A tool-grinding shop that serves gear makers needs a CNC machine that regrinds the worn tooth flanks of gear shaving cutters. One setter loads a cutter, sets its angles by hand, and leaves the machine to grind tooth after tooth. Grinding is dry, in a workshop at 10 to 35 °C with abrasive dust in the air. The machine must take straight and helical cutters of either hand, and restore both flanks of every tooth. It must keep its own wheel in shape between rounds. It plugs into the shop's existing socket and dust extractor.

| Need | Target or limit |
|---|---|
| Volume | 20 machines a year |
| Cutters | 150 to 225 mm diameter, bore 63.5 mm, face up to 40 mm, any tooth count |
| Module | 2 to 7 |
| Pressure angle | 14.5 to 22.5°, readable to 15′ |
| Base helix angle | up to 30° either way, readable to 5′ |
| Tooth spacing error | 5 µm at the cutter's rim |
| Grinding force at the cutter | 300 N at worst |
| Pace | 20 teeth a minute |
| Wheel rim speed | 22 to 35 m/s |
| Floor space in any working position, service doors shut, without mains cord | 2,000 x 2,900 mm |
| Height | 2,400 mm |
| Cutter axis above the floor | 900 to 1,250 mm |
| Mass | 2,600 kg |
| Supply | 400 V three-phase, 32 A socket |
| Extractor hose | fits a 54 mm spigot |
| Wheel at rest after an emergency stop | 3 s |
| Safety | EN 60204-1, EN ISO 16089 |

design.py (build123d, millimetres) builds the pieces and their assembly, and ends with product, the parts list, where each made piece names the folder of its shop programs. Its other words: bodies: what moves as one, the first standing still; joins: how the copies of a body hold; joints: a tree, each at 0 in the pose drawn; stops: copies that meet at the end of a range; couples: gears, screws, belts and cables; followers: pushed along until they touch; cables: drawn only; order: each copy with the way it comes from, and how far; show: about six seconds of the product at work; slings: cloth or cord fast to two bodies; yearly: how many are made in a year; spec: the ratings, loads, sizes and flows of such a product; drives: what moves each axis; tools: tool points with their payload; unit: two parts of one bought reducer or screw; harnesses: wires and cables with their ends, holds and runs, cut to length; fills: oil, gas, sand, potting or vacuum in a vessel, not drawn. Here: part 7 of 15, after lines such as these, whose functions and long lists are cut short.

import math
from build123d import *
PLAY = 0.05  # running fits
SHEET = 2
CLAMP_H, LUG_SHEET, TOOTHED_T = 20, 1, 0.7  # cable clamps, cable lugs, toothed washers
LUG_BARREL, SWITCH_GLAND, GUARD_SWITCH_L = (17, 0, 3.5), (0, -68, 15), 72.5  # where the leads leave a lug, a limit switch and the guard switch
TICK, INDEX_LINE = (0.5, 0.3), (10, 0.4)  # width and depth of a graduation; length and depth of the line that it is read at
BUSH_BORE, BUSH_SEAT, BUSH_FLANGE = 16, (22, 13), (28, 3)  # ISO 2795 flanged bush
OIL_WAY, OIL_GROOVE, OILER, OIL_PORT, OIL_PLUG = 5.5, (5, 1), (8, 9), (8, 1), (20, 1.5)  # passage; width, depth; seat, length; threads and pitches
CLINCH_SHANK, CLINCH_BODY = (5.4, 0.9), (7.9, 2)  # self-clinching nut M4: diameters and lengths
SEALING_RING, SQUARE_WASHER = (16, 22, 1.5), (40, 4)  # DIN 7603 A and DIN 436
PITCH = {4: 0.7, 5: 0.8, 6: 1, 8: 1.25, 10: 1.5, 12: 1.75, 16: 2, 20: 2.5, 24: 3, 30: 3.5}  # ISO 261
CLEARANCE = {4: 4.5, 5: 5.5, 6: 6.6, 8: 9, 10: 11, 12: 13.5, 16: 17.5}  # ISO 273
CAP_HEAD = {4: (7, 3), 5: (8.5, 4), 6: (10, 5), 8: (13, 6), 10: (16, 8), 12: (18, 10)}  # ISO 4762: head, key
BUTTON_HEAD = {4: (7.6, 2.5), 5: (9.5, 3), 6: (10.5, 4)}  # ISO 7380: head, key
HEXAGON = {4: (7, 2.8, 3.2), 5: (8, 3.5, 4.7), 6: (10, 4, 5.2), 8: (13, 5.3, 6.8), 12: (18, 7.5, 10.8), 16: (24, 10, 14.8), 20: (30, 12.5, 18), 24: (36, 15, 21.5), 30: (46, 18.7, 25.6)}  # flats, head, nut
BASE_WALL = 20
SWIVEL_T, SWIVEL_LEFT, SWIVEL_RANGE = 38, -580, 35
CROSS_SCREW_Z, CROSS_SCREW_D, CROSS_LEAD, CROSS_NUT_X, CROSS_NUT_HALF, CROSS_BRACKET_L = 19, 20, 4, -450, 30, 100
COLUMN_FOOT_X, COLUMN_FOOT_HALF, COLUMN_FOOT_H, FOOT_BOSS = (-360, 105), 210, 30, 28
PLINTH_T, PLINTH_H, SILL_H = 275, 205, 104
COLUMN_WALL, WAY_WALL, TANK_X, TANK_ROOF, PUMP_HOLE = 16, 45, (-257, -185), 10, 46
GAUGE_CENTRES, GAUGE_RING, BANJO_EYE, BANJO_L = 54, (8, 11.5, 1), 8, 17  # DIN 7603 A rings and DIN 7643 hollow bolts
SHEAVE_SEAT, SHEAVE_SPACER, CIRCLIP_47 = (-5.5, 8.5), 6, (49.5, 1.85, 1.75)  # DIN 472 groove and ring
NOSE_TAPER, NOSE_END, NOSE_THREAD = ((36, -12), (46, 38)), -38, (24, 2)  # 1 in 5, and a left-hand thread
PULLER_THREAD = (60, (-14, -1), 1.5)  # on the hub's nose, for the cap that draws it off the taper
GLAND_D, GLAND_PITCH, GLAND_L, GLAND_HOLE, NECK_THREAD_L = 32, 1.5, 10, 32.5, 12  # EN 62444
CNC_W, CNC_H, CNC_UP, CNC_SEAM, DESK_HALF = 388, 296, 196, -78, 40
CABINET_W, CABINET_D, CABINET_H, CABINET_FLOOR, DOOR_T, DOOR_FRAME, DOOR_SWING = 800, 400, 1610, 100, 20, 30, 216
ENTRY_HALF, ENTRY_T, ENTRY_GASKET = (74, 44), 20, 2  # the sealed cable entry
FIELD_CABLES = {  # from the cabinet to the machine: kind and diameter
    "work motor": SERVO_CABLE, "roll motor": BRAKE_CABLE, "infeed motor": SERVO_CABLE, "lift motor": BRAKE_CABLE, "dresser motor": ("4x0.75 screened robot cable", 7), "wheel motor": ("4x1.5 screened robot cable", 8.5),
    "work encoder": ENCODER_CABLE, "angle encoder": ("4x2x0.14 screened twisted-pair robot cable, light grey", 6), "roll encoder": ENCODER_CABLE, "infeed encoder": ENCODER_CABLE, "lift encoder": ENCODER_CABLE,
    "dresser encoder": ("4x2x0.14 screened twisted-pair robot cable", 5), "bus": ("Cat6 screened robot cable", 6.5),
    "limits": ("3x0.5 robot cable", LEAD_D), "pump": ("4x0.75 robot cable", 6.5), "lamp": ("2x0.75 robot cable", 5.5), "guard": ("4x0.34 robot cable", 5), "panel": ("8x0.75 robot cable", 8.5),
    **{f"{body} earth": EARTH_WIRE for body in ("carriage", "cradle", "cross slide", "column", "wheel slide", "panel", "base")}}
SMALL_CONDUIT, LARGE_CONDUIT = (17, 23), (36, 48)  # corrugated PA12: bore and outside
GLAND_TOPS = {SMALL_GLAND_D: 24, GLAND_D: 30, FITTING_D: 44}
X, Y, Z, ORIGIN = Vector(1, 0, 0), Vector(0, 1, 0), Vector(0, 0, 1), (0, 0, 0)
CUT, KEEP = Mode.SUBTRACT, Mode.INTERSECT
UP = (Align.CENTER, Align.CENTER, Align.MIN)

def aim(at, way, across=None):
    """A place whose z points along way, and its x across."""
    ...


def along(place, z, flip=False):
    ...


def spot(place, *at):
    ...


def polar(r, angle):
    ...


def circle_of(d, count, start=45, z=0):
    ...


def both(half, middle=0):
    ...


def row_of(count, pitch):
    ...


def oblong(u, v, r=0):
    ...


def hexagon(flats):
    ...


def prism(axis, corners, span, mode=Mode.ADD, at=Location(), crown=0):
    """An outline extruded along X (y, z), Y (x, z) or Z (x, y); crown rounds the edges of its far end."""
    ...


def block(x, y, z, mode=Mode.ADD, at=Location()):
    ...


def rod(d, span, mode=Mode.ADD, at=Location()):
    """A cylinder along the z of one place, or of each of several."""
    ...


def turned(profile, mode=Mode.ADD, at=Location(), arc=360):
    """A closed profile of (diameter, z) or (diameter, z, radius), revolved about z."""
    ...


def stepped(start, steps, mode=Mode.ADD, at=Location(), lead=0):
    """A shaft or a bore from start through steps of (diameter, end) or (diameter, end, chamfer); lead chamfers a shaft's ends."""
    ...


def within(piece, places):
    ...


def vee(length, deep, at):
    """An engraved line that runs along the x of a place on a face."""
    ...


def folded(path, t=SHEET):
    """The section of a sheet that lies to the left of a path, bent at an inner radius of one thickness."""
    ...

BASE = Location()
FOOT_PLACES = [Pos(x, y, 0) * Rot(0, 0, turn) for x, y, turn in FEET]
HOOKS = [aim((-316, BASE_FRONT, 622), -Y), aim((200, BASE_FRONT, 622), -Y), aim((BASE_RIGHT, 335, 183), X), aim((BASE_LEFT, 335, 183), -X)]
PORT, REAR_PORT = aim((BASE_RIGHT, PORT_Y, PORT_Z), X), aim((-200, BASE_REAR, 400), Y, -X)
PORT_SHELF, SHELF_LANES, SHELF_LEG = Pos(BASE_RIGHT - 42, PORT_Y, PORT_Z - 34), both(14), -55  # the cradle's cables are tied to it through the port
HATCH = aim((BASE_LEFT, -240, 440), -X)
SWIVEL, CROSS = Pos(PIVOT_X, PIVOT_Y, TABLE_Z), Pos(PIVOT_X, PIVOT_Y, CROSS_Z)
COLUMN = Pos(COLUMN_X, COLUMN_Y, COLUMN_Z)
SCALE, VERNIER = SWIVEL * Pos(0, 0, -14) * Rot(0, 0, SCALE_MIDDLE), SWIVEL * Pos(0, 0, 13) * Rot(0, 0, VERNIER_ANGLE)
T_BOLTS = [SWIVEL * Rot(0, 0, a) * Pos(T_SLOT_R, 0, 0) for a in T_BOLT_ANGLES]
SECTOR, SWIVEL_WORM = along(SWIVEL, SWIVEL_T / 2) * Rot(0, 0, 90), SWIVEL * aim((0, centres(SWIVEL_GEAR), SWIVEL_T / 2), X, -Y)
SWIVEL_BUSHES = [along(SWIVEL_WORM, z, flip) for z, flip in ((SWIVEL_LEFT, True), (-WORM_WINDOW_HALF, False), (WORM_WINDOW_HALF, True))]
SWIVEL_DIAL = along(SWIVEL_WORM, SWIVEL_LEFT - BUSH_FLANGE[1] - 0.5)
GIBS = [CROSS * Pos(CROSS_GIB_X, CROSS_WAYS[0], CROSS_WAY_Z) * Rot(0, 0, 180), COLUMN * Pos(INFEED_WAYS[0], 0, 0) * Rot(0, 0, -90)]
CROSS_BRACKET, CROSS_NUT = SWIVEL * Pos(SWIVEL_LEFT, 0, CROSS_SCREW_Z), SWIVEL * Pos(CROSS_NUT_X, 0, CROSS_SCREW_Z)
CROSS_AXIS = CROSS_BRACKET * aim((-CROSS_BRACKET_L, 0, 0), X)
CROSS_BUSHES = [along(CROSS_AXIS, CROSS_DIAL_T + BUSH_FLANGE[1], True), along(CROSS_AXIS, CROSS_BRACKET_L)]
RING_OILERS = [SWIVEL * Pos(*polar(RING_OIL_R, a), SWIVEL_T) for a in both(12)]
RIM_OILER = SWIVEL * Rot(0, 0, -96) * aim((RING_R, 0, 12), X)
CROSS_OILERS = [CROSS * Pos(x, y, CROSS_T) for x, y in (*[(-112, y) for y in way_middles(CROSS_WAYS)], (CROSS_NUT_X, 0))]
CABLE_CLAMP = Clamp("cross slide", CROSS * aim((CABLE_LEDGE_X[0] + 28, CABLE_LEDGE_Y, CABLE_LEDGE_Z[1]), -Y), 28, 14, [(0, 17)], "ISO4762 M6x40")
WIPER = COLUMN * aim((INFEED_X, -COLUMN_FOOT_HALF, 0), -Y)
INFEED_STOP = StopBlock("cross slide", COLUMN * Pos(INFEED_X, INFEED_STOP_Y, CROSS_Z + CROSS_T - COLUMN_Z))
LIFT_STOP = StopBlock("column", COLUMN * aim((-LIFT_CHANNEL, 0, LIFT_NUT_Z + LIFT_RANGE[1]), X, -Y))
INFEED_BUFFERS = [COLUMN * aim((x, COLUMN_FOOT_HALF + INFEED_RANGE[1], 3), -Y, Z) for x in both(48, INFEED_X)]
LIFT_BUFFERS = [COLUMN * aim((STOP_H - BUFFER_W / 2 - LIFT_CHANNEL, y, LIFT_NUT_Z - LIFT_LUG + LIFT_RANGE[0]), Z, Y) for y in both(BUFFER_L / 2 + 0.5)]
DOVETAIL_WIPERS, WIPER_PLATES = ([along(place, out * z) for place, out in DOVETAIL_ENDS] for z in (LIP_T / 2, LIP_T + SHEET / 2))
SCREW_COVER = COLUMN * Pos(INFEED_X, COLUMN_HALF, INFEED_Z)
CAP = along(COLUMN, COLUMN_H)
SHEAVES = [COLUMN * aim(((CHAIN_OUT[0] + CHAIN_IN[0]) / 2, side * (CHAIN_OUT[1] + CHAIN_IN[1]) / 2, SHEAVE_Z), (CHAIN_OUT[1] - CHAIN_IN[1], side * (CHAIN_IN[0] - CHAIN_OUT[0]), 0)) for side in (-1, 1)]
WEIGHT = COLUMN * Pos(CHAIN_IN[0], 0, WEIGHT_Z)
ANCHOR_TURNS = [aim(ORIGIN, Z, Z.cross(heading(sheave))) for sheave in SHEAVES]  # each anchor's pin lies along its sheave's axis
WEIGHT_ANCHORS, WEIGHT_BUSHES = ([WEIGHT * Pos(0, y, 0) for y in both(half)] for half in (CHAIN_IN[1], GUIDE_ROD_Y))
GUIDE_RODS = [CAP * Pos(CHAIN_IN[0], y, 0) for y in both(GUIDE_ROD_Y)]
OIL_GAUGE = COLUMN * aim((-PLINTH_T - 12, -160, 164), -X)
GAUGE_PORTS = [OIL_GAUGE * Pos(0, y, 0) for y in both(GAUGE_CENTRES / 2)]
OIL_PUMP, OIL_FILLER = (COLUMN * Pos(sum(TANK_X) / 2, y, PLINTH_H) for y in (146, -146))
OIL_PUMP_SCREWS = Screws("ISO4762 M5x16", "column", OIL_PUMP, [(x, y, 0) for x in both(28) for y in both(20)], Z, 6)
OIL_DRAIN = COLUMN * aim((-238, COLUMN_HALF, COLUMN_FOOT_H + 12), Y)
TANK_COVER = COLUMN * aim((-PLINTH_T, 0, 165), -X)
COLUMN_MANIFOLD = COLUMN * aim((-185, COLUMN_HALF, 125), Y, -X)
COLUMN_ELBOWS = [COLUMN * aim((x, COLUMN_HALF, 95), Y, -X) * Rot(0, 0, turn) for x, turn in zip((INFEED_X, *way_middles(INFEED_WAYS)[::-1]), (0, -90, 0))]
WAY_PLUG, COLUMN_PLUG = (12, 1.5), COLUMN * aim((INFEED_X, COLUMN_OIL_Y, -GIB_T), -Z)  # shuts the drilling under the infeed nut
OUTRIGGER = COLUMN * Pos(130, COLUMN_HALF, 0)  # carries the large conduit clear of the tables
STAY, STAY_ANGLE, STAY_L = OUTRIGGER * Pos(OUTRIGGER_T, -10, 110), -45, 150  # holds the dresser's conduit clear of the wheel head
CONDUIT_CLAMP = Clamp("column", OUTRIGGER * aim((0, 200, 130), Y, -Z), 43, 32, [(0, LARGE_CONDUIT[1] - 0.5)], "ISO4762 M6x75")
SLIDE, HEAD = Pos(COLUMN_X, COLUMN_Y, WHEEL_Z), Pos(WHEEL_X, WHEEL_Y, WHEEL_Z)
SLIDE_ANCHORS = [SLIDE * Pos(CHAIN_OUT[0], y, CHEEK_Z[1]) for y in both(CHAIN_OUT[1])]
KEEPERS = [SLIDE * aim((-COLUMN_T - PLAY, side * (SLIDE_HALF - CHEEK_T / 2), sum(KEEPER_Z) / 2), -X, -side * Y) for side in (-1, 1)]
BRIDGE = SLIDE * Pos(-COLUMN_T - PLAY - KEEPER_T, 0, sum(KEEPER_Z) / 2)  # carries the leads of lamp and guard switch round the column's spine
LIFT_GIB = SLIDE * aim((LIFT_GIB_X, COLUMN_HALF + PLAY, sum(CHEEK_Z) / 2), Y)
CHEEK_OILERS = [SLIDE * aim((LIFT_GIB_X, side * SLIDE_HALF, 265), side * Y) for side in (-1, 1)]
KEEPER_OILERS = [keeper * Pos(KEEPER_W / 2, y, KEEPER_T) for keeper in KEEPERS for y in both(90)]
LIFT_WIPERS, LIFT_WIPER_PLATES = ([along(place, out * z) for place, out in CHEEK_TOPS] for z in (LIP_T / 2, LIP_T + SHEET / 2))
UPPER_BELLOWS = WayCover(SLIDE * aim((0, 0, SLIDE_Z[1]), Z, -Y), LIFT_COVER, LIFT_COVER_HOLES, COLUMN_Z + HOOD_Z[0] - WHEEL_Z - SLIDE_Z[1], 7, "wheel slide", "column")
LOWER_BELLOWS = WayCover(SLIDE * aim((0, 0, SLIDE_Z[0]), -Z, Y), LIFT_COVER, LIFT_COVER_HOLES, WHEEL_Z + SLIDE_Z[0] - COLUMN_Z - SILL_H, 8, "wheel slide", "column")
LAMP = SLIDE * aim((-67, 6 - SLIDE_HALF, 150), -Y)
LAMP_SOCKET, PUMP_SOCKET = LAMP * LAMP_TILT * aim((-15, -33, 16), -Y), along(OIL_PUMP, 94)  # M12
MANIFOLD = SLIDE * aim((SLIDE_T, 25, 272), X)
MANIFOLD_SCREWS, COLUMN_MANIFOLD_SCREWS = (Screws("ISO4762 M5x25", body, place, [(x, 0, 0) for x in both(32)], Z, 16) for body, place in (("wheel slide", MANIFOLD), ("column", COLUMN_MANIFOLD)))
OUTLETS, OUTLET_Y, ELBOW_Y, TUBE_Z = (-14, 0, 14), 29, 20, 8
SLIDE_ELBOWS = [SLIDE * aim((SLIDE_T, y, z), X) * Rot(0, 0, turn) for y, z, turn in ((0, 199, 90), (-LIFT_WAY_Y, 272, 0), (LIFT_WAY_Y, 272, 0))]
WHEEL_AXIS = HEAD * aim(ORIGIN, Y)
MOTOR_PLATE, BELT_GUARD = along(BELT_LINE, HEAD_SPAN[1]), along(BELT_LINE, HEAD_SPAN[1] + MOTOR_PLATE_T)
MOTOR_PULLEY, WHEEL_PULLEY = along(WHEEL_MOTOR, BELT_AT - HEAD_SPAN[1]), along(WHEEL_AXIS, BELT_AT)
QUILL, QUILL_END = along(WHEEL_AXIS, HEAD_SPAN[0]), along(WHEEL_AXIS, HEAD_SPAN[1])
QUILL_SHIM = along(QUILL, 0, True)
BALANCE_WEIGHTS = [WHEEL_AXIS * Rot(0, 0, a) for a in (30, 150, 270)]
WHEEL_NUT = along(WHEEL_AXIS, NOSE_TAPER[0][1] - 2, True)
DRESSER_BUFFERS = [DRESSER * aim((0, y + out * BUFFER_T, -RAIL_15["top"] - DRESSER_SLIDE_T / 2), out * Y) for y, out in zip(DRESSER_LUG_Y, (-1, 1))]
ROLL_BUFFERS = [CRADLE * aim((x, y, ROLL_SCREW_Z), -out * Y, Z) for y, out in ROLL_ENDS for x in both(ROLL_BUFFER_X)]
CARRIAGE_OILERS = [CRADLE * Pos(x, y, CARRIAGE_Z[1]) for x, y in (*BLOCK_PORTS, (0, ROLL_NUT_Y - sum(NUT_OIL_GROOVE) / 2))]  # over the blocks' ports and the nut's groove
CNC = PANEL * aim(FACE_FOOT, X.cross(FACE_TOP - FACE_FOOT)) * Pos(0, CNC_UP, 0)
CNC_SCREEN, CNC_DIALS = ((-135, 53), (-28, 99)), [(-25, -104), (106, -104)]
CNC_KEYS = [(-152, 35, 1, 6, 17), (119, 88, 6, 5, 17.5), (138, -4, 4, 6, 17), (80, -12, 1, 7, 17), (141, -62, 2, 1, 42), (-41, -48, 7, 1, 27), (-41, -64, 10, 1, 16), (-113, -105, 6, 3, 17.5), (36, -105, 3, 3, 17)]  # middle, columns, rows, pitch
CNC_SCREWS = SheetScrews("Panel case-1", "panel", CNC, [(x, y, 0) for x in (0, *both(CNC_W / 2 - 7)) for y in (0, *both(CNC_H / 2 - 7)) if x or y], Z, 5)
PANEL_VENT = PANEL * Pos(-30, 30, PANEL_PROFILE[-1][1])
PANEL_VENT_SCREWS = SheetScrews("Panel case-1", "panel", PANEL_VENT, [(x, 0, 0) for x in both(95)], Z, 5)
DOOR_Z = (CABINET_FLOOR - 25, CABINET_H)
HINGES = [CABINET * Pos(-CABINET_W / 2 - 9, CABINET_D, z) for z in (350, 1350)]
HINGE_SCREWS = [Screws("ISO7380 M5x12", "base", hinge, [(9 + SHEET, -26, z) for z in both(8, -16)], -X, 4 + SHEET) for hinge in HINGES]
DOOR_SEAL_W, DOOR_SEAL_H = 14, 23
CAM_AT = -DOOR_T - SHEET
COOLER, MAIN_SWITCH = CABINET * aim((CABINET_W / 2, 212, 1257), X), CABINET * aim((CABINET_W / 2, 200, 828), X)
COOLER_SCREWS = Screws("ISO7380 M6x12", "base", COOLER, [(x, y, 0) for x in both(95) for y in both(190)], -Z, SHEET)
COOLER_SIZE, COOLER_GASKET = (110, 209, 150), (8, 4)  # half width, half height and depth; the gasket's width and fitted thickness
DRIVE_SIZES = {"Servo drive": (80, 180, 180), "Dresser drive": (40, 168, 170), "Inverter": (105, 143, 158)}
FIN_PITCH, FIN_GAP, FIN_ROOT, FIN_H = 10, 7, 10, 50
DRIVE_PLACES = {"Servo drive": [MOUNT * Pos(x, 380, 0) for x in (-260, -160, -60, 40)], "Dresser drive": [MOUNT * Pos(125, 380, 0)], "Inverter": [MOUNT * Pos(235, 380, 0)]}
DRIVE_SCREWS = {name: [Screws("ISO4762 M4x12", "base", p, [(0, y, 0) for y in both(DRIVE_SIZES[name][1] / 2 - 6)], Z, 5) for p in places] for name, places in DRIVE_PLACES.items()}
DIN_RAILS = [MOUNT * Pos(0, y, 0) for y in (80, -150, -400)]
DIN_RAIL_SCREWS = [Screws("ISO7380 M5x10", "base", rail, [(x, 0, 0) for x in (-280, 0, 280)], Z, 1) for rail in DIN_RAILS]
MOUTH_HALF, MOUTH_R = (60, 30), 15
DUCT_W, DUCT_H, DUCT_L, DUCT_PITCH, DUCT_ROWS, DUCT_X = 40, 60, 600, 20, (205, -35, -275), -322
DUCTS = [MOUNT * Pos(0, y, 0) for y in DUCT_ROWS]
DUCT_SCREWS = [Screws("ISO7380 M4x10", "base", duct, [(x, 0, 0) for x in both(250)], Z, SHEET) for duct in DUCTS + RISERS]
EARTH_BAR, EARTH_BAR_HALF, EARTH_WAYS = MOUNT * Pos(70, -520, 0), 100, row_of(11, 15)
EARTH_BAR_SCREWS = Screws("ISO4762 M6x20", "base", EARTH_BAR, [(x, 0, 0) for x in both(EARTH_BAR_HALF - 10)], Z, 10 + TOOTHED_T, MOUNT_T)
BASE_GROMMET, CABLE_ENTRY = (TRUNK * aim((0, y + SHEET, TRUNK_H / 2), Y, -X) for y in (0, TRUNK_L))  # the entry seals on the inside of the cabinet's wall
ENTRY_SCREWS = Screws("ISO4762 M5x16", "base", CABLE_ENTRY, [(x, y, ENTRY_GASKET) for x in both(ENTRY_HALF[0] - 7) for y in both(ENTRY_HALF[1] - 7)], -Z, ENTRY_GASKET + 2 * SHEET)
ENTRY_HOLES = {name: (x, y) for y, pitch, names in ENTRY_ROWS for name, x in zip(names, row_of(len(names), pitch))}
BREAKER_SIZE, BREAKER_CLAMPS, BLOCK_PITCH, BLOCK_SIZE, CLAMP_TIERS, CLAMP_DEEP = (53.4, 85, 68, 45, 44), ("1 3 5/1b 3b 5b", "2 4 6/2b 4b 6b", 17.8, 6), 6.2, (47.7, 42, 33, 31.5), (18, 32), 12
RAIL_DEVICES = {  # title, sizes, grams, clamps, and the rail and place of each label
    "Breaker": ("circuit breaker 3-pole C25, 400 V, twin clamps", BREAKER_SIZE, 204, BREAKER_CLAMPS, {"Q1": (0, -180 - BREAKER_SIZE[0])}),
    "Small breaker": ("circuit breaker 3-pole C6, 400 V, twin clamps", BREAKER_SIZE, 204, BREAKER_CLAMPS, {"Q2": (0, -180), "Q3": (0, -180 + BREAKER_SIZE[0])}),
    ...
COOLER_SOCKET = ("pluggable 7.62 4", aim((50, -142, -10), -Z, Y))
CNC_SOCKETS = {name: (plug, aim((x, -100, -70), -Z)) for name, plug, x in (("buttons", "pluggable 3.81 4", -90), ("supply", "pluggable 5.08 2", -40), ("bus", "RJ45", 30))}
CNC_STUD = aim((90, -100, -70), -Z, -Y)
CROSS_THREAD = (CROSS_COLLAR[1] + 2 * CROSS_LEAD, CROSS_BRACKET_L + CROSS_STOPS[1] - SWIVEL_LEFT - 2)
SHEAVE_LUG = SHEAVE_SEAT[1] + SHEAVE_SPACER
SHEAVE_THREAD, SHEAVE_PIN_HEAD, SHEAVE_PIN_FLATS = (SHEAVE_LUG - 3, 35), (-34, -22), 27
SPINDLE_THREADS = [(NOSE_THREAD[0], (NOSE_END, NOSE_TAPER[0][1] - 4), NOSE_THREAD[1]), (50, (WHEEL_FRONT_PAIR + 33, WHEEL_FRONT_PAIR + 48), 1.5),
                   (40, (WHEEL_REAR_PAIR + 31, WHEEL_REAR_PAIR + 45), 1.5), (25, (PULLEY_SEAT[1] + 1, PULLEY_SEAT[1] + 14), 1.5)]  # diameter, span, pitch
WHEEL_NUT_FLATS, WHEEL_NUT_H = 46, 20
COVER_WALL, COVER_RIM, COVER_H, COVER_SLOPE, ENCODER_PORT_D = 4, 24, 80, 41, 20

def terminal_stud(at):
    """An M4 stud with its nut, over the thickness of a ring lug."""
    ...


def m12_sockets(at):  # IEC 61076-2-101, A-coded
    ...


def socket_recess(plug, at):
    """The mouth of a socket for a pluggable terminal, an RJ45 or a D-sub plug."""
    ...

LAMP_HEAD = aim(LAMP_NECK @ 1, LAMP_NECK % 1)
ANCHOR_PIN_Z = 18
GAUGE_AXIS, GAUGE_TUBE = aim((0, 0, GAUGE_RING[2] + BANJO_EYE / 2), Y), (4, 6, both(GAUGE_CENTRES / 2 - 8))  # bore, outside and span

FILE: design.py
def make_oil_gauge():
    sole, eyes, (bore, outside, span) = GAUGE_RING[2], within(OIL_GAUGE, GAUGE_PORTS), GAUGE_TUBE
    with BuildPart() as gauge:
        prism("Z", oblong(both(10), both(GAUGE_CENTRES / 2 + 10), 9), (sole, sole + BANJO_EYE))
        prism("Z", oblong(both(10), both(GAUGE_CENTRES / 2 - 10), 3), (sole, 15), crown=2)
        rod(OIL_PORT[0] + 0.2, (0, 15), CUT, eyes)
        rod(OIL_PORT[0] + 3, both(2.5, spot(GAUGE_AXIS).Z), CUT, eyes)  # ring rooms round the bolts
        rod(bore, both(GAUGE_CENTRES / 2), CUT, GAUGE_AXIS)
        rod(outside, span, CUT, GAUGE_AXIS)
        prism("Y", [(-1.5, sole + BANJO_EYE / 2), (1.5, sole + BANJO_EYE / 2), (5, 15), (-5, 15)], both(14), CUT)  # window
        for y in both(11):  # the marks of the lowest and the highest level
            vee(20, TICK[1], Pos(-10, y, 15))
    return gauge.part


def make_gauge_tube():
    bore, outside, span = GAUGE_TUBE
    with BuildPart() as tube:
        turned(oblong((bore, outside), span), at=GAUGE_AXIS)
    return tube.part


def make_banjo_bolt():  # DIN 7643
    cross = -GAUGE_RING[2] - BANJO_EYE / 2
    with BuildPart() as bolt:
        prism("Z", hexagon(12), (0, 5))
        rod(OIL_PORT[0], (-BANJO_L, 0))
        rod(4, (-BANJO_L, cross + 2), CUT)
        rod(2.5, both(OIL_PORT[0]), CUT, aim((0, 0, cross), Y))
    return bolt.part


def tube_union(at, length):
    prism("Z", hexagon(10), (0, length - 6), at=at)
    rod(7, (length - 6, length), at=at)
    rod(4, (length - 10, length), CUT, at)


def make_oil_manifold():
    with BuildPart() as manifold:
        block(both(40), both(9), (0, 2 * TUBE_Z))
        for at in (*[aim((x, 9, TUBE_Z), Y) for x in OUTLETS], aim((40, 0, TUBE_Z), X)):
            tube_union(at, OUTLET_Y - 9)
        MANIFOLD_SCREWS.clear(MANIFOLD)
    return manifold.part


def make_oil_elbow():
    with BuildPart() as elbow:
        rod(OIL_PORT[0], (-7, 0))
        prism("Z", oblong(both(6), both(6), 2), (0, 14), crown=1)
        tube_union(aim((0, 6, TUBE_Z), Y), ELBOW_Y - 6)
        rod(3, (-7, TUBE_Z + 2), CUT)
        rod(2.5, (0, ELBOW_Y), CUT, aim((0, 0, TUBE_Z), Y))
    return elbow.part


def make_oiler():  # DIN 3410 F
    d, length = OILER
    with BuildPart() as oiler:
        stepped(-length, [(d, 0)], lead=0.5)
        stepped(-length, [(5, -3), (3, 0)], CUT)
        with Locations((0, 0, -2)):
            Sphere(1.9)
    return oiler.part


def make_grease_nipple():  # DIN 71412 A
    with BuildPart() as nipple:
        turned([(2, -5.5), (OIL_PORT[0], -5.5), (OIL_PORT[0], 3), (5, 4), (5, 5.5), (6.5, 7), (6.5, 8), (4, 10), (2, 10)])
        prism("Z", hexagon(9), (0, 3))
        rod(2, (0, 3), CUT)
    return nipple.part


def make_oil_plug():  # DIN 906
    with BuildPart() as plug:
        stepped(-10, [(OIL_PLUG[0], 0)], lead=0.5)
        prism("Z", hexagon(10), (-5, 0), CUT)
    return plug.part


def make_flanged_bush():
    with BuildPart() as bush:
        stepped(-BUSH_SEAT[1], [(BUSH_SEAT[0] + 0.04, 0), BUSH_FLANGE], lead=0.5)
        rod(BUSH_BORE + PLAY, both(20), CUT)
    return bush.part


def circlip(groove, width, t):  # DIN 472
    with BuildPart() as ring:
        rod(groove, (-t, 0))
        rod(0.86 * groove, (-t, 0), CUT, Pos(0.018 * groove, 0, 0))
        lugs = [Pos(*polar(0.425 * groove, a)) for a in both(17)]
        rod(0.11 * groove, (-t, 0), at=lugs)
        rod(0.05 * groove, (-t, 0), CUT, lugs)
        block((0, groove), both(0.074 * groove), (-width, 0), CUT)
    return ring.part


def dowel(d, length):
    with BuildPart() as pin:
        stepped(0, [(d, length)], lead=d / 10)
    return pin.part


def make_guard_switch():
    with BuildPart() as switch:
        stepped(-GUARD_SWITCH_L, [(7, 10 - GUARD_SWITCH_L), (8, -0.5)], lead=0.5)
    return switch.part


PUMP_OUTLETS = [aim((x, 20, 16), Y) for x in both(10)]


def make_oil_pump():
    with BuildPart() as pump:
        prism("Z", oblong(both(35), both(30), 6), (0, 6))
        prism("Z", oblong(both(21), both(20), 4), (6, 26))
        stepped(COLUMN_FOOT_H + 6 - PLINTH_H, [(36, -150), (12, -50), (PUMP_HOLE - 2, 0)], lead=1)  # strainer, suction pipe and gear pump
        turned([(0, 26), (42, 26), (42, 88, 6), (0, 88)])
        for outlet in PUMP_OUTLETS:
            tube_union(outlet, ELBOW_Y)
        m12_sockets(OIL_PUMP.inverse() * PUMP_SOCKET)
        OIL_PUMP_SCREWS.clear(OIL_PUMP)
    return pump.part


def grommet(half, r, wall, flange):
    """It snaps into an opening in a wall; the flange's width and height stand outside."""
    with BuildPart() as ring:
        for grow, span, mode in ((flange[0], (0, flange[1]), Mode.ADD), (0, (-wall, 0), Mode.ADD), (0.8, (-wall - 3, -wall), Mode.ADD), (-5, both(30), CUT)):
            prism("Z", oblong(both(half[0] + grow), both(half[1] + grow), r + grow), span, mode, crown=(flange[1] - 3) * (grow > 1))
    return ring.part


def make_port_grommet():
    return grommet((40, 55), 39, BASE_WALL, (14, 8))


def make_entry_frame():
    with BuildPart() as frame:
        prism("Z", oblong(*map(both, ENTRY_HALF), 6), (ENTRY_GASKET, ENTRY_T), crown=1)
        prism("Z", oblong(*map(both, MOUTH_HALF), MOUTH_R), (0, ENTRY_T), CUT)
        rod(ENTRY_SCREWS.d, (ENTRY_GASKET - ENTRY_T + 4, 0), CUT, ENTRY_SCREWS.on(CABLE_ENTRY))
    return frame.part


def make_entry_insert():
    with BuildPart() as insert:
        prism("Z", oblong(*map(both, ENTRY_HALF), 6), (0, ENTRY_GASKET))
        prism("Z", oblong(*map(both, MOUTH_HALF), MOUTH_R), (0, ENTRY_T))
        for name, at in ENTRY_HOLES.items():
            rod(FIELD_CABLES[name][1], (0, ENTRY_T), CUT, Pos(*at))
        ENTRY_SCREWS.clear(CABLE_ENTRY)
    return insert.part

def gland(bore, d=GLAND_D, conduit=0):
    """EN 62444; as a conduit's fitting it has a seat for the conduit in its cap."""
    top = GLAND_TOPS[d]
    with BuildPart() as body:
        turned([(0, -GLAND_L), (d, -GLAND_L), (d, 0.4 * top), (1.125 * d, 0.4 * top), (1.125 * d, top, 3 if d != GLAND_D else 6), (0, top)])
        prism("Z", hexagon(d + 6), (0, 6))
        rod(bore, (-GLAND_L, top), CUT)
        if conduit:
            rod(conduit, (0.45 * top, top), CUT)
    return body.part


def thin_nut(d, flats):
    with BuildPart() as nut:
        prism("Z", hexagon(flats), (-SHEET - 5, -SHEET))
        rod(d, both(10), CUT)
    return nut.part


def make_clinch_nut():
    with BuildPart() as nut:
        stepped(-CLINCH_SHANK[1], [(CLINCH_SHANK[0], 0), CLINCH_BODY])
        rod(4, both(5), CUT)
    return nut.part


def make_square_washer():
    side, t = SQUARE_WASHER
    with BuildPart() as plate:
        block(both(side / 2), both(side / 2), (0, t))
        rod(CLEARANCE[12], (0, t), CUT)
    return plate.part


def make_eye_bolt():  # DIN 580 M12
    with BuildPart() as bolt:
        turned([(0, -20.5), (12, -20.5), (12, 0), (30, 0), (30, 4.5), (4, 10), (0, 10)])
        with Locations(aim((0, 0, 28), Y)):
            Torus(21, 6)
    return bolt.part


def make_stud():
    with BuildPart() as stud:
        stepped(-20, [(40, -17), (16, 0)])
        rod(8, (-17, 0), CUT)
    return stud.part


def hinge_half(upper):
    side = 1 if upper else -1
    with BuildPart() as half:
        turned([(0, 0), (16, 0), (16, side * 40, 7), (0, side * 40)])
        prism("Z", [(0, 0), (9, side * 4), (9, 15 if upper else -36), (5, 15 if upper else -36), (5, side * 12), (0, side * 7)], (0, side * 32))
        if not upper:
            HINGE_SCREWS[0].clear(HINGES[0])
        rod(9 + 0.1 * upper, (0, 22 + upper), CUT if upper else Mode.ADD)
    return half.part


def make_lock_housing():
    with BuildPart() as housing:
        stepped(-16, [(19, 0), (24, 4)], lead=1)
        rod(13.1, (-16, 4), CUT)
    return housing.part


def make_lock_plug():
    with BuildPart() as plug:
        rod(13, (CAM_AT, 4))
        block(both(4), both(4), (CAM_AT - 3, CAM_AT))
        block(both(1), both(4), (-4, 4), CUT)
        rod(5, (CAM_AT - 3, CAM_AT + 9), CUT)
    return plug.part


def make_lock_cam():
    """Its bent wings run up behind the frame and draw the door onto the seal."""
    flat, wing, drop = 7, 18, 6
    side = [(-10, 10, 6), (8, 10, 6), (18, wing, 6), (35, wing, 3)]
    with BuildPart() as cam:
        prism("X", folded([(wing, CAM_AT - drop), (flat, CAM_AT), (-flat, CAM_AT), (-wing, CAM_AT - drop)], 3), (-10, 35))
        prism("Z", side + [(x, -y, r) for x, y, r in side[::-1]], (CAM_AT - 2 * drop, CAM_AT), KEEP)
        block(both(4), both(4), (CAM_AT - 3, CAM_AT), CUT)
    return cam.part


# ---------------------------------------------------------------- Bought electrics

def make_cnc_keys():
    with BuildPart() as keys:
        block(both(CNC_W / 2 - 18), both(CNC_H / 2 - 14), (1, 2))
        for x, y, columns, rows, pitch in CNC_KEYS:
            with Locations((x, y, 2)), GridLocations(pitch, pitch, columns, rows):
                Box(17 if pitch > 20 else 11, 10, 4.5, align=UP)
    return keys.part


def make_cnc_screen():
    with BuildPart() as screen:
        block(*CNC_SCREEN, (3, 4.5))
    return screen.part


def make_cnc_case():
    keys = make_cnc_keys()
    with BuildPart() as case:
        prism("Z", oblong(both(CNC_W / 2), both(CNC_H / 2), 4), (0, 5))
        prism("Z", oblong(both(CNC_W / 2 - 16), both(CNC_H / 2 - 16), 4), (-70, 0))
        prism("Z", oblong(both(11, -148), both(14, -62), 4), (5, 9))  # cap of the USB socket
        add(keys, mode=CUT)
        block(*CNC_SCREEN, (3, 5), CUT)
        block(both(CNC_W / 2), both(0.5, CNC_SEAM), (4, 5), CUT)  # seam above the machine keys
        for socket in CNC_SOCKETS.values():
            socket_recess(*socket)
        terminal_stud(CNC_STUD)
        CNC_SCREWS.clear(CNC)
    return case.part


def make_cnc_dial():
    with BuildPart() as dial:
        rod(48, (0, 1))
        with Locations((0, 0, 1)), PolarLocations(20, 11, -45, 297):
            Box(5, 0.6, 0.4, mode=CUT)
    return dial.part


def make_cnc_knob():
    with BuildPart() as knob:
        turned([(0, 1), (22, 1), (19, 15, 2), (0, 15)])
        block(both(1.5), (0, 13), (1, 13))
    return knob.part


def make_cycle_key():
    with BuildPart() as cap:
        prism("Z", oblong(both(10), both(9), 2), (0, 4))
    return cap.part


def make_push_button():
    with BuildPart() as button:
        stepped(-18, [(22, 0), (29.5, 11), (23, 13)], lead=0.5)
    return button.part


def make_stop_button():
    with BuildPart() as button:
        turned([(0, -18), (22, -18), (22, 0), (29.5, 0), (29.5, 11), (20, 11), (20, 20), (40, 22), (40, 34, 8), (0, 36)])
    return button.part


def switch_body(wall, side, depth, clamps, bore):
    with BuildPart() as body:
        prism("Z", oblong(both(side / 2), both(side / 2), 3), (-wall - depth, -wall))
        rod(22, (-20, 0), CUT)
        rod(bore, (-CLAMP_DEEP, 0), CUT, list(clamps))
    return body.part


def make_main_switch_knob():
    with BuildPart() as knob:
        turned([(0, -18), (22, -18), (22, 0), (66, 0), (66, 8), (58, 8), (58, 45, 6), (0, 45)])
        prism("Z", oblong(both(6), both(24), 5), (44, 55), crown=3)
    return knob.part


def make_panel_vent():
    with BuildPart() as vent:
        prism("Z", oblong(both(105), both(45), 5), (0, 5))
        prism("Z", oblong(both(86), both(38), 5), (5, 9), crown=2)
        with GridLocations(0, 9, 1, 6):
            Box(150, 4, 20, mode=CUT)
        PANEL_VENT_SCREWS.clear(PANEL_VENT)
    return vent.part


def make_cooler():
    (half, high, deep), (rim, seam) = COOLER_SIZE, COOLER_GASKET
    with BuildPart() as cooler:
        prism("Y", [(-half, seam), (half, seam), (half, deep, 4), (-half, deep, 4)], both(high))
        block(both(half - rim), both(high - rim), (0, seam))
        prism("Y", oblong(both(95), (seam, deep - 10), 4), (-high - 70, -high))  # condensate tray
        block((-95, -93), both(3, -high - 50), (70, 105), CUT)
        prism("Z", oblong(both(83, 10), both(76, 40), 4), (deep, deep + 2))  # frame of the grille
        for y, z in ((-20, 16), (9 - high, 24), (9 - high, deep - 12)):  # screws of the hood
            turned([(0, 0), (8, 0), (8, 2.5, 1.5), (0, 2.5)], at=aim((-half, y, z), -X))
        with Locations((10, 40, deep)), GridLocations(0, 8, 1, 17):
            Box(150, 5, 24, mode=CUT)
        with Locations((-half, -120, 65)), GridLocations(0, 17, 1, 4):
            Box(6, 5, 70, mode=CUT)
        block((-half, 4 - half), (75, 155), (25, 100), CUT)  # controller
        block((4 - half, 1 - half), (120, 145), (38, 88))
        block((-10, 55), (-105, -78), (deep - 3, deep), CUT)
        rod(16, (deep, deep + 4), at=Pos(5, 128, 0))
        block(both(19), both(9), (-10, 0), at=COOLER_SOCKET[1])
        socket_recess(*COOLER_SOCKET)
        rod(6, (-14, 0), CUT, COOLER_SCREWS.on(COOLER))
    return cooler.part


def make_cooler_gasket():
    (half, high, _), (rim, seam) = COOLER_SIZE, COOLER_GASKET
    with BuildPart() as gasket:
        for inset, mode in ((0, Mode.ADD), (rim, CUT)):
            block(both(half - inset), both(high - inset), (0, seam), mode)
    return gasket.part


SOCKET_ROW, SCREEN_CLAMP, TONGUE_Y = 72, 60, 5  # the power sockets' height over the plate; the screen's clamp over the motor socket, and behind it


def drive_sockets(name):
    """Supplies come from below, motor and encoders from above, and the bus is looped across the fronts."""
    w, h, d = DRIVE_SIZES[name]
    end = h / 2 - 12
    sockets = {"mains": ("pluggable 7.62 4", aim((0, -end, SOCKET_ROW), -Y)), "control": ("pluggable 3.81 6", aim((0, -end, SOCKET_ROW + 30), -Y)),
               "motor": (f"pluggable 7.62 {6 if name == 'Servo drive' else 4}", aim((0, end, SOCKET_ROW), Y)), "bus in": ("RJ45", aim((10, -30, d - 10), Z)), "bus out": ("RJ45", aim((10, 0, d - 10), Z))}
    if name == "Inverter":
        return sockets | {"resistor": ("pluggable 7.62 2", aim((40, end, SOCKET_ROW), Y))}
    return sockets | {key: ("D-sub 15", aim((0, end, z), Y)) for key, z in (("encoder", 125), ("second encoder", 155)) if z < d - 20}


def drive_unit(name):
    w, h, d = DRIVE_SIZES[name]
    with BuildPart() as unit:
        block(both(w / 2), both(h / 2), (0, 5))
        prism("X", oblong(both(h / 2 - 12), (2, d - 10), 3), both(w / 2))
        block((4 - w / 2, 18 - w / 2), both(h / 2 - 25), (d - 10, d))
        with Locations((0, 0, FIN_ROOT)), GridLocations(FIN_PITCH, 0, w // FIN_PITCH - 1, 1):  # heat sink
            Box(FIN_GAP, h, FIN_H, align=UP, mode=CUT)
        for socket in drive_sockets(name).values():
            socket_recess(*socket)
        prism("X", [(11, -2), (9, -2), (9, 25), (TONGUE_Y, 40), (TONGUE_Y, SCREEN_CLAMP + 8), (TONGUE_Y + SHEET, SCREEN_CLAMP + 8), (TONGUE_Y + SHEET, 40), (11, 25)], both(4), at=drive_sockets(name)["motor"][1])  # the motor cable's screen is clamped to this tongue
        DRIVE_SCREWS[name][0].clear(DRIVE_PLACES[name][0])
    return unit.part


def make_din_rail():  # EN 60715 TH 35 x 7.5
    with BuildPart() as rail:
        prism("X", folded([(-17.5, 6.5), (-13.5, 6.5), (-13.5, 0), (13.5, 0), (13.5, 6.5), (17.5, 6.5)], 1), both(300))
        DIN_RAIL_SCREWS[0].clear(DIN_RAILS[0])
    return rail.part


def device_clamps(name):
    """Each clamp's place on its device, and the bunch that its wire belongs to."""
    _, (_, h, *_), _, (upper, lower, pitch, _), _ = RAIL_DEVICES[name]
    clamps = {}
    for side, tiers in ((1, upper), (-1, lower)):
        for z, tier in zip(CLAMP_TIERS, tiers.split("/")):
            pins = [(pin, k) for k, bunch in enumerate(tier.split("|"), 1) for pin in bunch.split()]
            clamps |= {pin: (aim((x, side * h / 2, z), side * Y), (side, z, k)) for (pin, k), x in zip(pins, row_of(len(pins), pitch))}
    return clamps


CLAMPS = {name: device_clamps(name) for name in RAIL_DEVICES}
IO_SOCKETS = {socket: aim((x, 0, RAIL_DEVICES["IO module"][1][2]), Z) for socket, x in (("bus in", 35), ("bus out", 5))}


def rail_device(name):
    _, (w, h, d, nose, shoulder), _, (*_, bore), _ = RAIL_DEVICES[name]
    half = [(17, 3), (h / 2, 3), (h / 2, shoulder), (nose / 2, shoulder), (nose / 2, d)]
    clip = [(17, 6.5), (17.5, 6.5), (17.5, 7.5)]
    with BuildPart() as device:
        prism("X", clip[::-1] + half + [(-y, z) for y, z in half[::-1] + clip], both(w / 2))
        rod(bore, (-CLAMP_DEEP, 0), CUT, [place for place, _ in CLAMPS[name].values()])
        if name == "IO module":
            for socket in IO_SOCKETS.values():
                socket_recess("RJ45", socket)
    return device.part


def make_encoder_grommet():
    with BuildPart() as ring:
        stepped(-7.5, [(ENCODER_PORT_D + 1.6, -5), (ENCODER_PORT_D, 0), (ENCODER_PORT_D + 6, 3)], lead=1)
        rod(6, both(10), CUT)
    return ring.part


def make_duct(branches=()):
    """The fingers of one wall are broken out where other ducts branch off."""
    with BuildPart() as duct:
        block(both(DUCT_L / 2), both(DUCT_W / 2), (0, DUCT_H))
        block(both(DUCT_L / 2), both(DUCT_W / 2 - SHEET), (SHEET, DUCT_H), CUT)
        with Locations((0, 0, 10)), GridLocations(DUCT_PITCH, 0, DUCT_L // DUCT_PITCH - 1, 1):
            Box(8, DUCT_W, DUCT_H, align=UP, mode=CUT)
        for row in branches:
            block(both(DUCT_W / 2, row - DUCT_ROWS[1]), (-DUCT_W / 2, 0), (SHEET, DUCT_H), CUT)
        for y in both(DUCT_W / 2):
            block(both(DUCT_L / 2), both(0.6, y), (DUCT_H - 5, DUCT_H - 3), CUT)
        DUCT_SCREWS[0].clear(DUCTS[0])
    return duct.part


def make_duct_lid():
    half = [(DUCT_W / 2 + y, DUCT_H + z) for y, z in ((0, 0), (0, -3), (-0.6, -3), (0, -5), (1.2, -5), (1.2, 1.2))]
    with BuildPart() as lid:
        prism("X", half + [(-y, z) for y, z in half[::-1]], both(DUCT_L / 2))
    return lid.part


def make_earth_bar():
    with BuildPart() as bar:
        block(both(EARTH_BAR_HALF), both(6), (0, 10))
        rod(5, both(6), CUT, [aim((x, 0, 5), Y) for x in EARTH_WAYS])
        rod(7, (10, 13), at=[Pos(x, 0) for x in EARTH_WAYS])
        EARTH_BAR_SCREWS.clear(EARTH_BAR)
    return bar.part


def make_earth_stud():  # with a contact flange
    with BuildPart() as stud:
        stepped(0, [(14, 1), (6, 13)])
    return stud.part


def make_ring_lug():  # DIN 46234
    with BuildPart() as lug:
        prism("Z", [(-6, -6.5, 4), (16, -3), (16, 3), (-6, 6.5, 4)], (0, LUG_SHEET))
        rod(12, (0, LUG_SHEET))
        rod(6, (-8, 0), at=aim(LUG_BARREL, X))
        rod(6.4, (0, LUG_SHEET), CUT)
    return lug.part


def make_door_seal():
    """At its free height; the shut door squeezes it on the frame at the sides, and on the flanges of roof and floor between them."""
    with BuildPart() as seal:
        for inset, mode in ((6, Mode.ADD), (6 + DOOR_SEAL_W, CUT)):
            prism("Z", oblong(both(CABINET_W / 2 - inset), both((DOOR_Z[1] - DOOR_Z[0]) / 2 - inset), 26 - inset), (SHEET, SHEET + DOOR_SEAL_H), mode)
    return seal.part


def make_mains_plug():  # IEC 60309, 32 A
    with BuildPart() as plug:
        turned([(0, 0), (30, 0), (38, 30), (66, 55), (66, 114), (76, 114), (76, 127), (63.5, 127), (63.5, 173), (57, 173), (57, 129), (0, 129)])
        rod(6, (129, 169), at=[Pos(*at) for at in circle_of(30.3, 5)])
    return plug.part


def fastener(size):
    standard, thread = size.split(" M")
    d, length = (*map(int, thread.split("x")), 0)[:2]
    with BuildPart() as part:
        if standard == "ISO4032":
            prism("Z", hexagon(HEXAGON[d][0]), (0, HEXAGON[d][2]))
            rod(d, (0, HEXAGON[d][2]), CUT)
        else:
            rod(d, (-length, 0))
        if standard == "ISO4017":
            prism("Z", hexagon(HEXAGON[d][0]), (0, HEXAGON[d][1]))
        elif standard == "ISO4762":
            rod(CAP_HEAD[d][0], (0, d))
            prism("Z", hexagon(CAP_HEAD[d][1]), (d / 2, d), CUT)
        elif standard == "ISO7380":
            head, socket = BUTTON_HEAD[d]
            turned([(0, 0), (head, 0), (head, 0.1 * d), (0.7 * head, 0.55 * d, 0.2 * d), (0, 0.55 * d)])
            prism("Z", hexagon(socket), (0.15 * d, d), CUT)
        elif standard == "ISO4026":
            prism("Z", hexagon(d / 2), (-d / 2, 0), CUT)
    return part.part


# ---------------------------------------------------------------- Pieces

BLACK, WHITE, LIGHT_GREY, ORANGE, RED = "#17161b paint", "#f4f4f4 paint", "#e4e4e4 paint", "#f26a12 paint", "#b5301f paint"
IRON, FINE_IRON, LIGHT_ALLOY, BRONZE = "cast iron", "cast iron GJL-300", "aluminium A356", "bronze CuSn12"
MILD, C45, ALLOY, CASE_STEEL, THIN = "mild steel S235", "steel C45", "alloy steel 42CrMo4", "case-hardening steel 16MnCr5", "steel DC01"
PIECES, PLACES, BODIES = {}, {}, {"base": []}


def put(name, body, *places):
    """Adds copies of a piece to a body, and gives their names."""
    first = len(PLACES.setdefault(name, []))
    PLACES[name] += places
    names = [f"{name}-{first + k + 1}" for k in range(len(places))]
    BODIES.setdefault(body, []).extend(names)
    return names


def made(name, material, finish, body=None, *places, **more):
    PIECES[name] = {"folder": name.lower().replace(" ", "_"), "material": material, "finish": finish, **more}
    return body and put(name, body, *places)


def bought(name, title, finish, grams, body=None, *places, material="steel", **more):
    PIECES[name] = {"bought": title, "material": material, "finish": finish, "grams": grams, **more}
    return body and put(name, body, *places)


def standard(name, size, finish, body, *places):
    PIECES[name] = {"bought": size, "finish": finish}
    return put(name, body, *places)


def thread(male, d, span, pitch=None, at=Location()):
    return {"male": male, "d": d, "pitch": pitch or PITCH[d], "from": spot(at, 0, 0, span[0]), "to": spot(at, 0, 0, span[1])}


def copies(name, part):
    return [(place, part) for place in PLACES[name]]


def every(*names):
    return [f"{name}-{k + 1}" for name in names for k in range(len(PLACES[name]))]


# Base and tables
made("Base", IRON, BLACK, "base", BASE)
bought("Levelling wedge", "levelling wedge 185 x 104 x 75, 3000 kg", BLACK, 6900, "base", *FOOT_PLACES, material=IRON)
made("Hook", "structural steel S355", RED, "base", *HOOKS)
bought("Port grommet", "oval cable grommet 80 x 110", "black rubber", 100, "base", PORT, material="rubber NBR")
made("Port shelf", THIN, "zinc steel", "base", PORT_SHELF)
made("Port plate", THIN, BLACK, "base", REAR_PORT)
made("Base hatch", THIN, BLACK, "base", HATCH)
made("Pivot", C45, "steel", "base", SWIVEL)
made("Swivel scale", "stainless steel 304", "stainless steel", "base", SCALE)
made("Swivel plate", FINE_IRON, BLACK, "swivel", SWIVEL)
made("Vernier", "stainless steel 304", "stainless steel", "swivel", VERNIER)
bought("T bolt", "T-slot bolt DIN 787 M16 x 18", "blackened steel", 140, "swivel", *T_BOLTS, threads=[thread(True, 16, (0, SWIVEL_T - 1))])
made("Cross bracket", IRON, BLACK, "swivel", CROSS_BRACKET)
bought("Flanged bush", "flanged sintered bush 16 x 22 x 16, flange 28 x 3", "bronze", 24, "swivel", *CROSS_BUSHES, material="sintered bronze")
made("Cross screw", C45, "steel", "cross screw", CROSS_AXIS, threads=[thread(True, CROSS_SCREW_D, CROSS_THREAD, CROSS_LEAD)])
made("Swivel sector", "ductile iron GJS-600", "steel", "base", SECTOR)
SWIVEL_BUSH_COPIES = put("Flanged bush", "swivel", *SWIVEL_BUSHES)
made("Swivel worm", ALLOY, "steel", "swivel worm", SWIVEL_WORM)
made("Swivel shaft", C45, "steel", "swivel worm", SWIVEL_WORM)
made("Swivel dial", C45, "steel", "swivel worm", SWIVEL_DIAL)
made("Cross dial", C45, "steel", "cross screw", CROSS_AXIS)
made("Cross nut", BRONZE, "bronze", "cross slide", CROSS_NUT, threads=[thread(False, CROSS_SCREW_D, both(CROSS_NUT_HALF), CROSS_LEAD, aim(ORIGIN, X))])
bought("Handwheel", "spoked handwheel DIN 950, 220 x 14, with handle", "#2b3442 paint", 2400, "cross screw", CROSS_AXIS, material=IRON)
bought("Handwheel key", "parallel key DIN 6885 5 x 5 x 20", "steel", 4, "cross screw", along(CROSS_AXIS, -17))
made("Cross slide", FINE_IRON, BLACK, "cross slide", CROSS)
made("Gib", FINE_IRON, "steel", "cross slide", GIBS[0])
put("Gib", "column", GIBS[1])
bought("Oiler", "press-in ball oiler DIN 3410 F 8", "brass", 2, material="brass")
OILERS = {host: put("Oiler", body, *places) for host, body, places in (
    ("Swivel plate-1", "swivel", [*RING_OILERS, RIM_OILER]), ("Cross slide-1", "cross slide", CROSS_OILERS), ("Carriage-1", "carriage", CARRIAGE_OILERS),
    ("Wheel slide-1", "wheel slide", CHEEK_OILERS), ("Keeper-1", "wheel slide", KEEPER_OILERS[:2]), ("Keeper-2", "wheel slide", KEEPER_OILERS[2:]))}
made("Cable clamp", "acetal (POM)", "black plastic", "cross slide", *CABLE_CLAMP.blocks)
made("Clamp plate", THIN, "zinc steel", "cross slide", CABLE_CLAMP.place)

# Column
made("Column", FINE_IRON, WHITE, "column", COLUMN)
made("Stop block", C45, "blackened steel", "cross slide", INFEED_STOP.place)
put("Stop block", "column", LIFT_STOP.place)
made("Buffer", "rubber PU", "black rubber")
BUFFERS = {host: put("Buffer", body, *places) for host, body, places in (
    ("Stop block-1", "cross slide", INFEED_STOP.buffers), ("Cross slide-1", "cross slide", INFEED_BUFFERS), ("Column-1", "column", LIFT_BUFFERS), ("Stop block-2", "column", LIFT_STOP.buffers),
    ("Dresser beam-1", "column", DRESSER_BUFFERS), ("Cradle-1", "cradle", ROLL_BUFFERS))}
made("Tank gasket", "rubber NBR", "black rubber", "column", TANK_COVER)
made("Tank cover", MILD, WHITE, "column", TANK_COVER)
bought("Way plug", "taper screw plug DIN 906 M12x1.5", "zinc steel", 6, "column", COLUMN_PLUG, threads=[thread(True, WAY_PLUG[0], (0, -10), WAY_PLUG[1])])
made("Way wiper", MILD, BLACK, "column", WIPER)
made("Wiper lip", "rubber NBR", "black rubber", "column", WIPER)
made("Dovetail wiper", "rubber NBR", "black rubber", "column", *DOVETAIL_WIPERS)
made("Wiper plate", THIN, WHITE, "column", *WIPER_PLATES)
made("Screw cover", THIN, WHITE, "column", SCREW_COVER)
bought("Oil pump", "immersed way oil gear pump with relief valve and pressure switch, 24 V 20 W, 15 bar, M12 socket", "aluminium", 900, "column", OIL_PUMP, material="aluminium")
made("Outrigger", MILD, WHITE, "column", OUTRIGGER)
made("Conduit stay", THIN, WHITE, "column", STAY)
bought("Conduit clamp", f"half of a ribbed pipe clamp DIN 3015 for {LARGE_CONDUIT[1]}", "black plastic", 30, "column", *CONDUIT_CLAMP.blocks, material="PP")
bought("Conduit clamp plate", "cover plate for a pipe clamp DIN 3015", "zinc steel", 26, "column", CONDUIT_CLAMP.place)
bought("Oil plug", "taper screw plug DIN 906 M20x1.5", "zinc steel", 20, "column", OIL_DRAIN, threads=[thread(True, OIL_PLUG[0], (0, -10), OIL_PLUG[1])])
bought("Breather", "breather filler plug M20x1.5 with seal", "aluminium", 14, "column", OIL_FILLER, material="aluminium", threads=[thread(True, OIL_PLUG[0], (0, -10), OIL_PLUG[1])])
bought("Oil gauge", f"oil level gauge with sight tube, {GAUGE_CENTRES} centres, for hollow bolts M8x1", BLACK, 35, "column", OIL_GAUGE, material="aluminium")
bought("Gauge tube", PIECES["Oil gauge"]["bought"], "clear", 1.5, "column", OIL_GAUGE, material="glass")
bought("Gauge ring", "flat sealing ring DIN 7603 {} x {} x {}, copper, for M8".format(*GAUGE_RING), "copper", 0.5, "column",
       *[along(port, z) for z in (0, GAUGE_RING[2] + BANJO_EYE) for port in GAUGE_PORTS], material="copper")
bought("Banjo bolt", f"hollow bolt DIN 7643 M8x1, {BANJO_L} long", "blackened steel", 10, "column", *[along(port, 2 * GAUGE_RING[2] + BANJO_EYE) for port in GAUGE_PORTS],
       threads=[thread(True, OIL_PORT[0], (-BANJO_EYE, -BANJO_L), OIL_PORT[1])])
made("Column cap", IRON, WHITE, "column", CAP, threads=[thread(False, 20, (SHEAVE_LUG, SHEAVE_THREAD[1] + 3), 1.5, sheave) for sheave in within(CAP, SHEAVES)])
made("Sheave pin", C45, "blackened steel", "column", *SHEAVES, threads=[thread(True, 20, SHEAVE_THREAD, 1.5)])
bought("Sheave spacer", "spacer ring 20 x 27 x 6", "steel", 12, "column", *SHEAVES)
made("Sheave", C45, WHITE, "front sheave", SHEAVES[0])
put("Sheave", "rear sheave", SHEAVES[1])
bought("Sheave circlip", "bore circlip DIN 472 47 x 1.75, groove 49.5 x 1.85", "blackened steel", 6.5, "front sheave", along(SHEAVES[0], SHEAVE_SEAT[0]), material="spring steel", flexible=True)
put("Sheave circlip", "rear sheave", along(SHEAVES[1], SHEAVE_SEAT[0]))
made("Counterweight", IRON, "grey paint", "counterweight", WEIGHT)
WEIGHT_BUSH_COPIES = put("Flanged bush", "counterweight", *WEIGHT_BUSHES)
made("Guide rod", "hardened shaft steel", "steel", "column", *GUIDE_RODS)
bought("Chain anchor", "chain anchor bolt M12 with pin, for leaf chain LL0844", "blackened steel", 38, threads=[thread(True, 12, (ANCHOR_PIN_Z - 6, -20))])
for body, seats in (("wheel slide", SLIDE_ANCHORS), ("counterweight", WEIGHT_ANCHORS)):
    put("Chain anchor", body, *[seat * turn for seat, turn in zip(seats, ANCHOR_TURNS)])

# Wheel slide and head
made("Wheel slide", FINE_IRON, WHITE, "wheel slide", SLIDE)
made("Keeper", FINE_IRON, WHITE, "wheel slide", *KEEPERS)

made("Lead bridge", THIN, BLACK, "wheel slide", BRIDGE)
made("Lift gib", FINE_IRON, "steel", "wheel slide", LIFT_GIB)
made("Lift wiper", "rubber NBR", "black rubber", "wheel slide", *LIFT_WIPERS)
made("Lift wiper plate", THIN, WHITE, "wheel slide", *LIFT_WIPER_PLATES)
FABRIC = dict(material="rubber coated fabric", flexible=True)
bought("Upper bellows", "bellows way cover 384 x 65, 7 folds, 32 to 284 long, steel end frames", "black rubber", 450, "column", UPPER_BELLOWS.place, **FABRIC)
bought("Lower bellows", "bellows way cover 384 x 65, 8 folds, 36 to 324 long, steel end frames", "black rubber", 480, "column", LOWER_BELLOWS.place, **FABRIC)
bought("Lamp", "gooseneck machine lamp 24 V 20 W, M12 socket", "black plastic", 1040, "wheel slide", LAMP)
bought("Lamp lens", PIECES["Lamp"]["bought"], "chrome", 60, "wheel slide", LAMP * LAMP_HEAD, material="glass")
bought("Oil manifold", "oil metering manifold, 3 outlets for tube 4", "brass", 220, "wheel slide", MANIFOLD, material="brass")
put("Oil manifold", "column", COLUMN_MANIFOLD)
bought("Oil elbow", "compression elbow M8x1 for tube 4", "brass", 18, "wheel slide", *SLIDE_ELBOWS, material="brass", threads=[thread(True, OIL_PORT[0], (0, -7), OIL_PORT[1])])
put("Oil elbow", "column", *COLUMN_ELBOWS)
made("Wheel head", FINE_IRON, WHITE, "wheel slide", HEAD)
made("Quill", C45, "steel", "wheel slide", QUILL)
made("Quill front cap", C45, "steel", "wheel slide", QUILL)
made("Quill shim", THIN, "steel", "wheel slide", QUILL_SHIM)
made("Quill rear cap", C45, "steel", "wheel slide", QUILL_END)
LEFT_HAND = {"left": True}
made("Wheel spindle", "nitriding steel 31CrMoV9", "steel", "wheel spindle", WHEEL_AXIS, threads=[thread(True, *SPINDLE_THREADS[0]) | LEFT_HAND, *[thread(True, *size) for size in SPINDLE_THREADS[1:]]])
made("Wheel nut", C45, "blackened steel", "wheel spindle", WHEEL_NUT, threads=[thread(False, NOSE_THREAD[0], (0, WHEEL_NUT_H), NOSE_THREAD[1]) | LEFT_HAND])
made("Wheel hub", ALLOY, "steel", "wheel spindle", WHEEL_AXIS, threads=[thread(True, *PULLER_THREAD)])
made("Wheel flange", C45, "steel", "wheel spindle", WHEEL_AXIS)
made("Balance weight", C45, "blackened steel", "wheel spindle", *BALANCE_WEIGHTS)
bought("Grinding wheel", "dish grinding wheel 360 x 28 x 127, white corundum, with blotters, 35 m/s", "#efe6e2 paint", 2300, "wheel spindle", WHEEL_AXIS, material="ceramic")
made("Wheel pulley", IRON, "steel", "wheel spindle", WHEEL_PULLEY)
bought("Pulley key", "parallel key DIN 6885 8 x 7 x 20", "steel", 8, "wheel spindle", along(WHEEL_PULLEY, 1))
made("Motor plate", MILD, WHITE, "wheel slide", MOTOR_PLATE)
INDUCTION_MOTOR = "IEC induction motor 80 B14, fine balanced, 1.1 kW, 2850 rpm, 400 V"
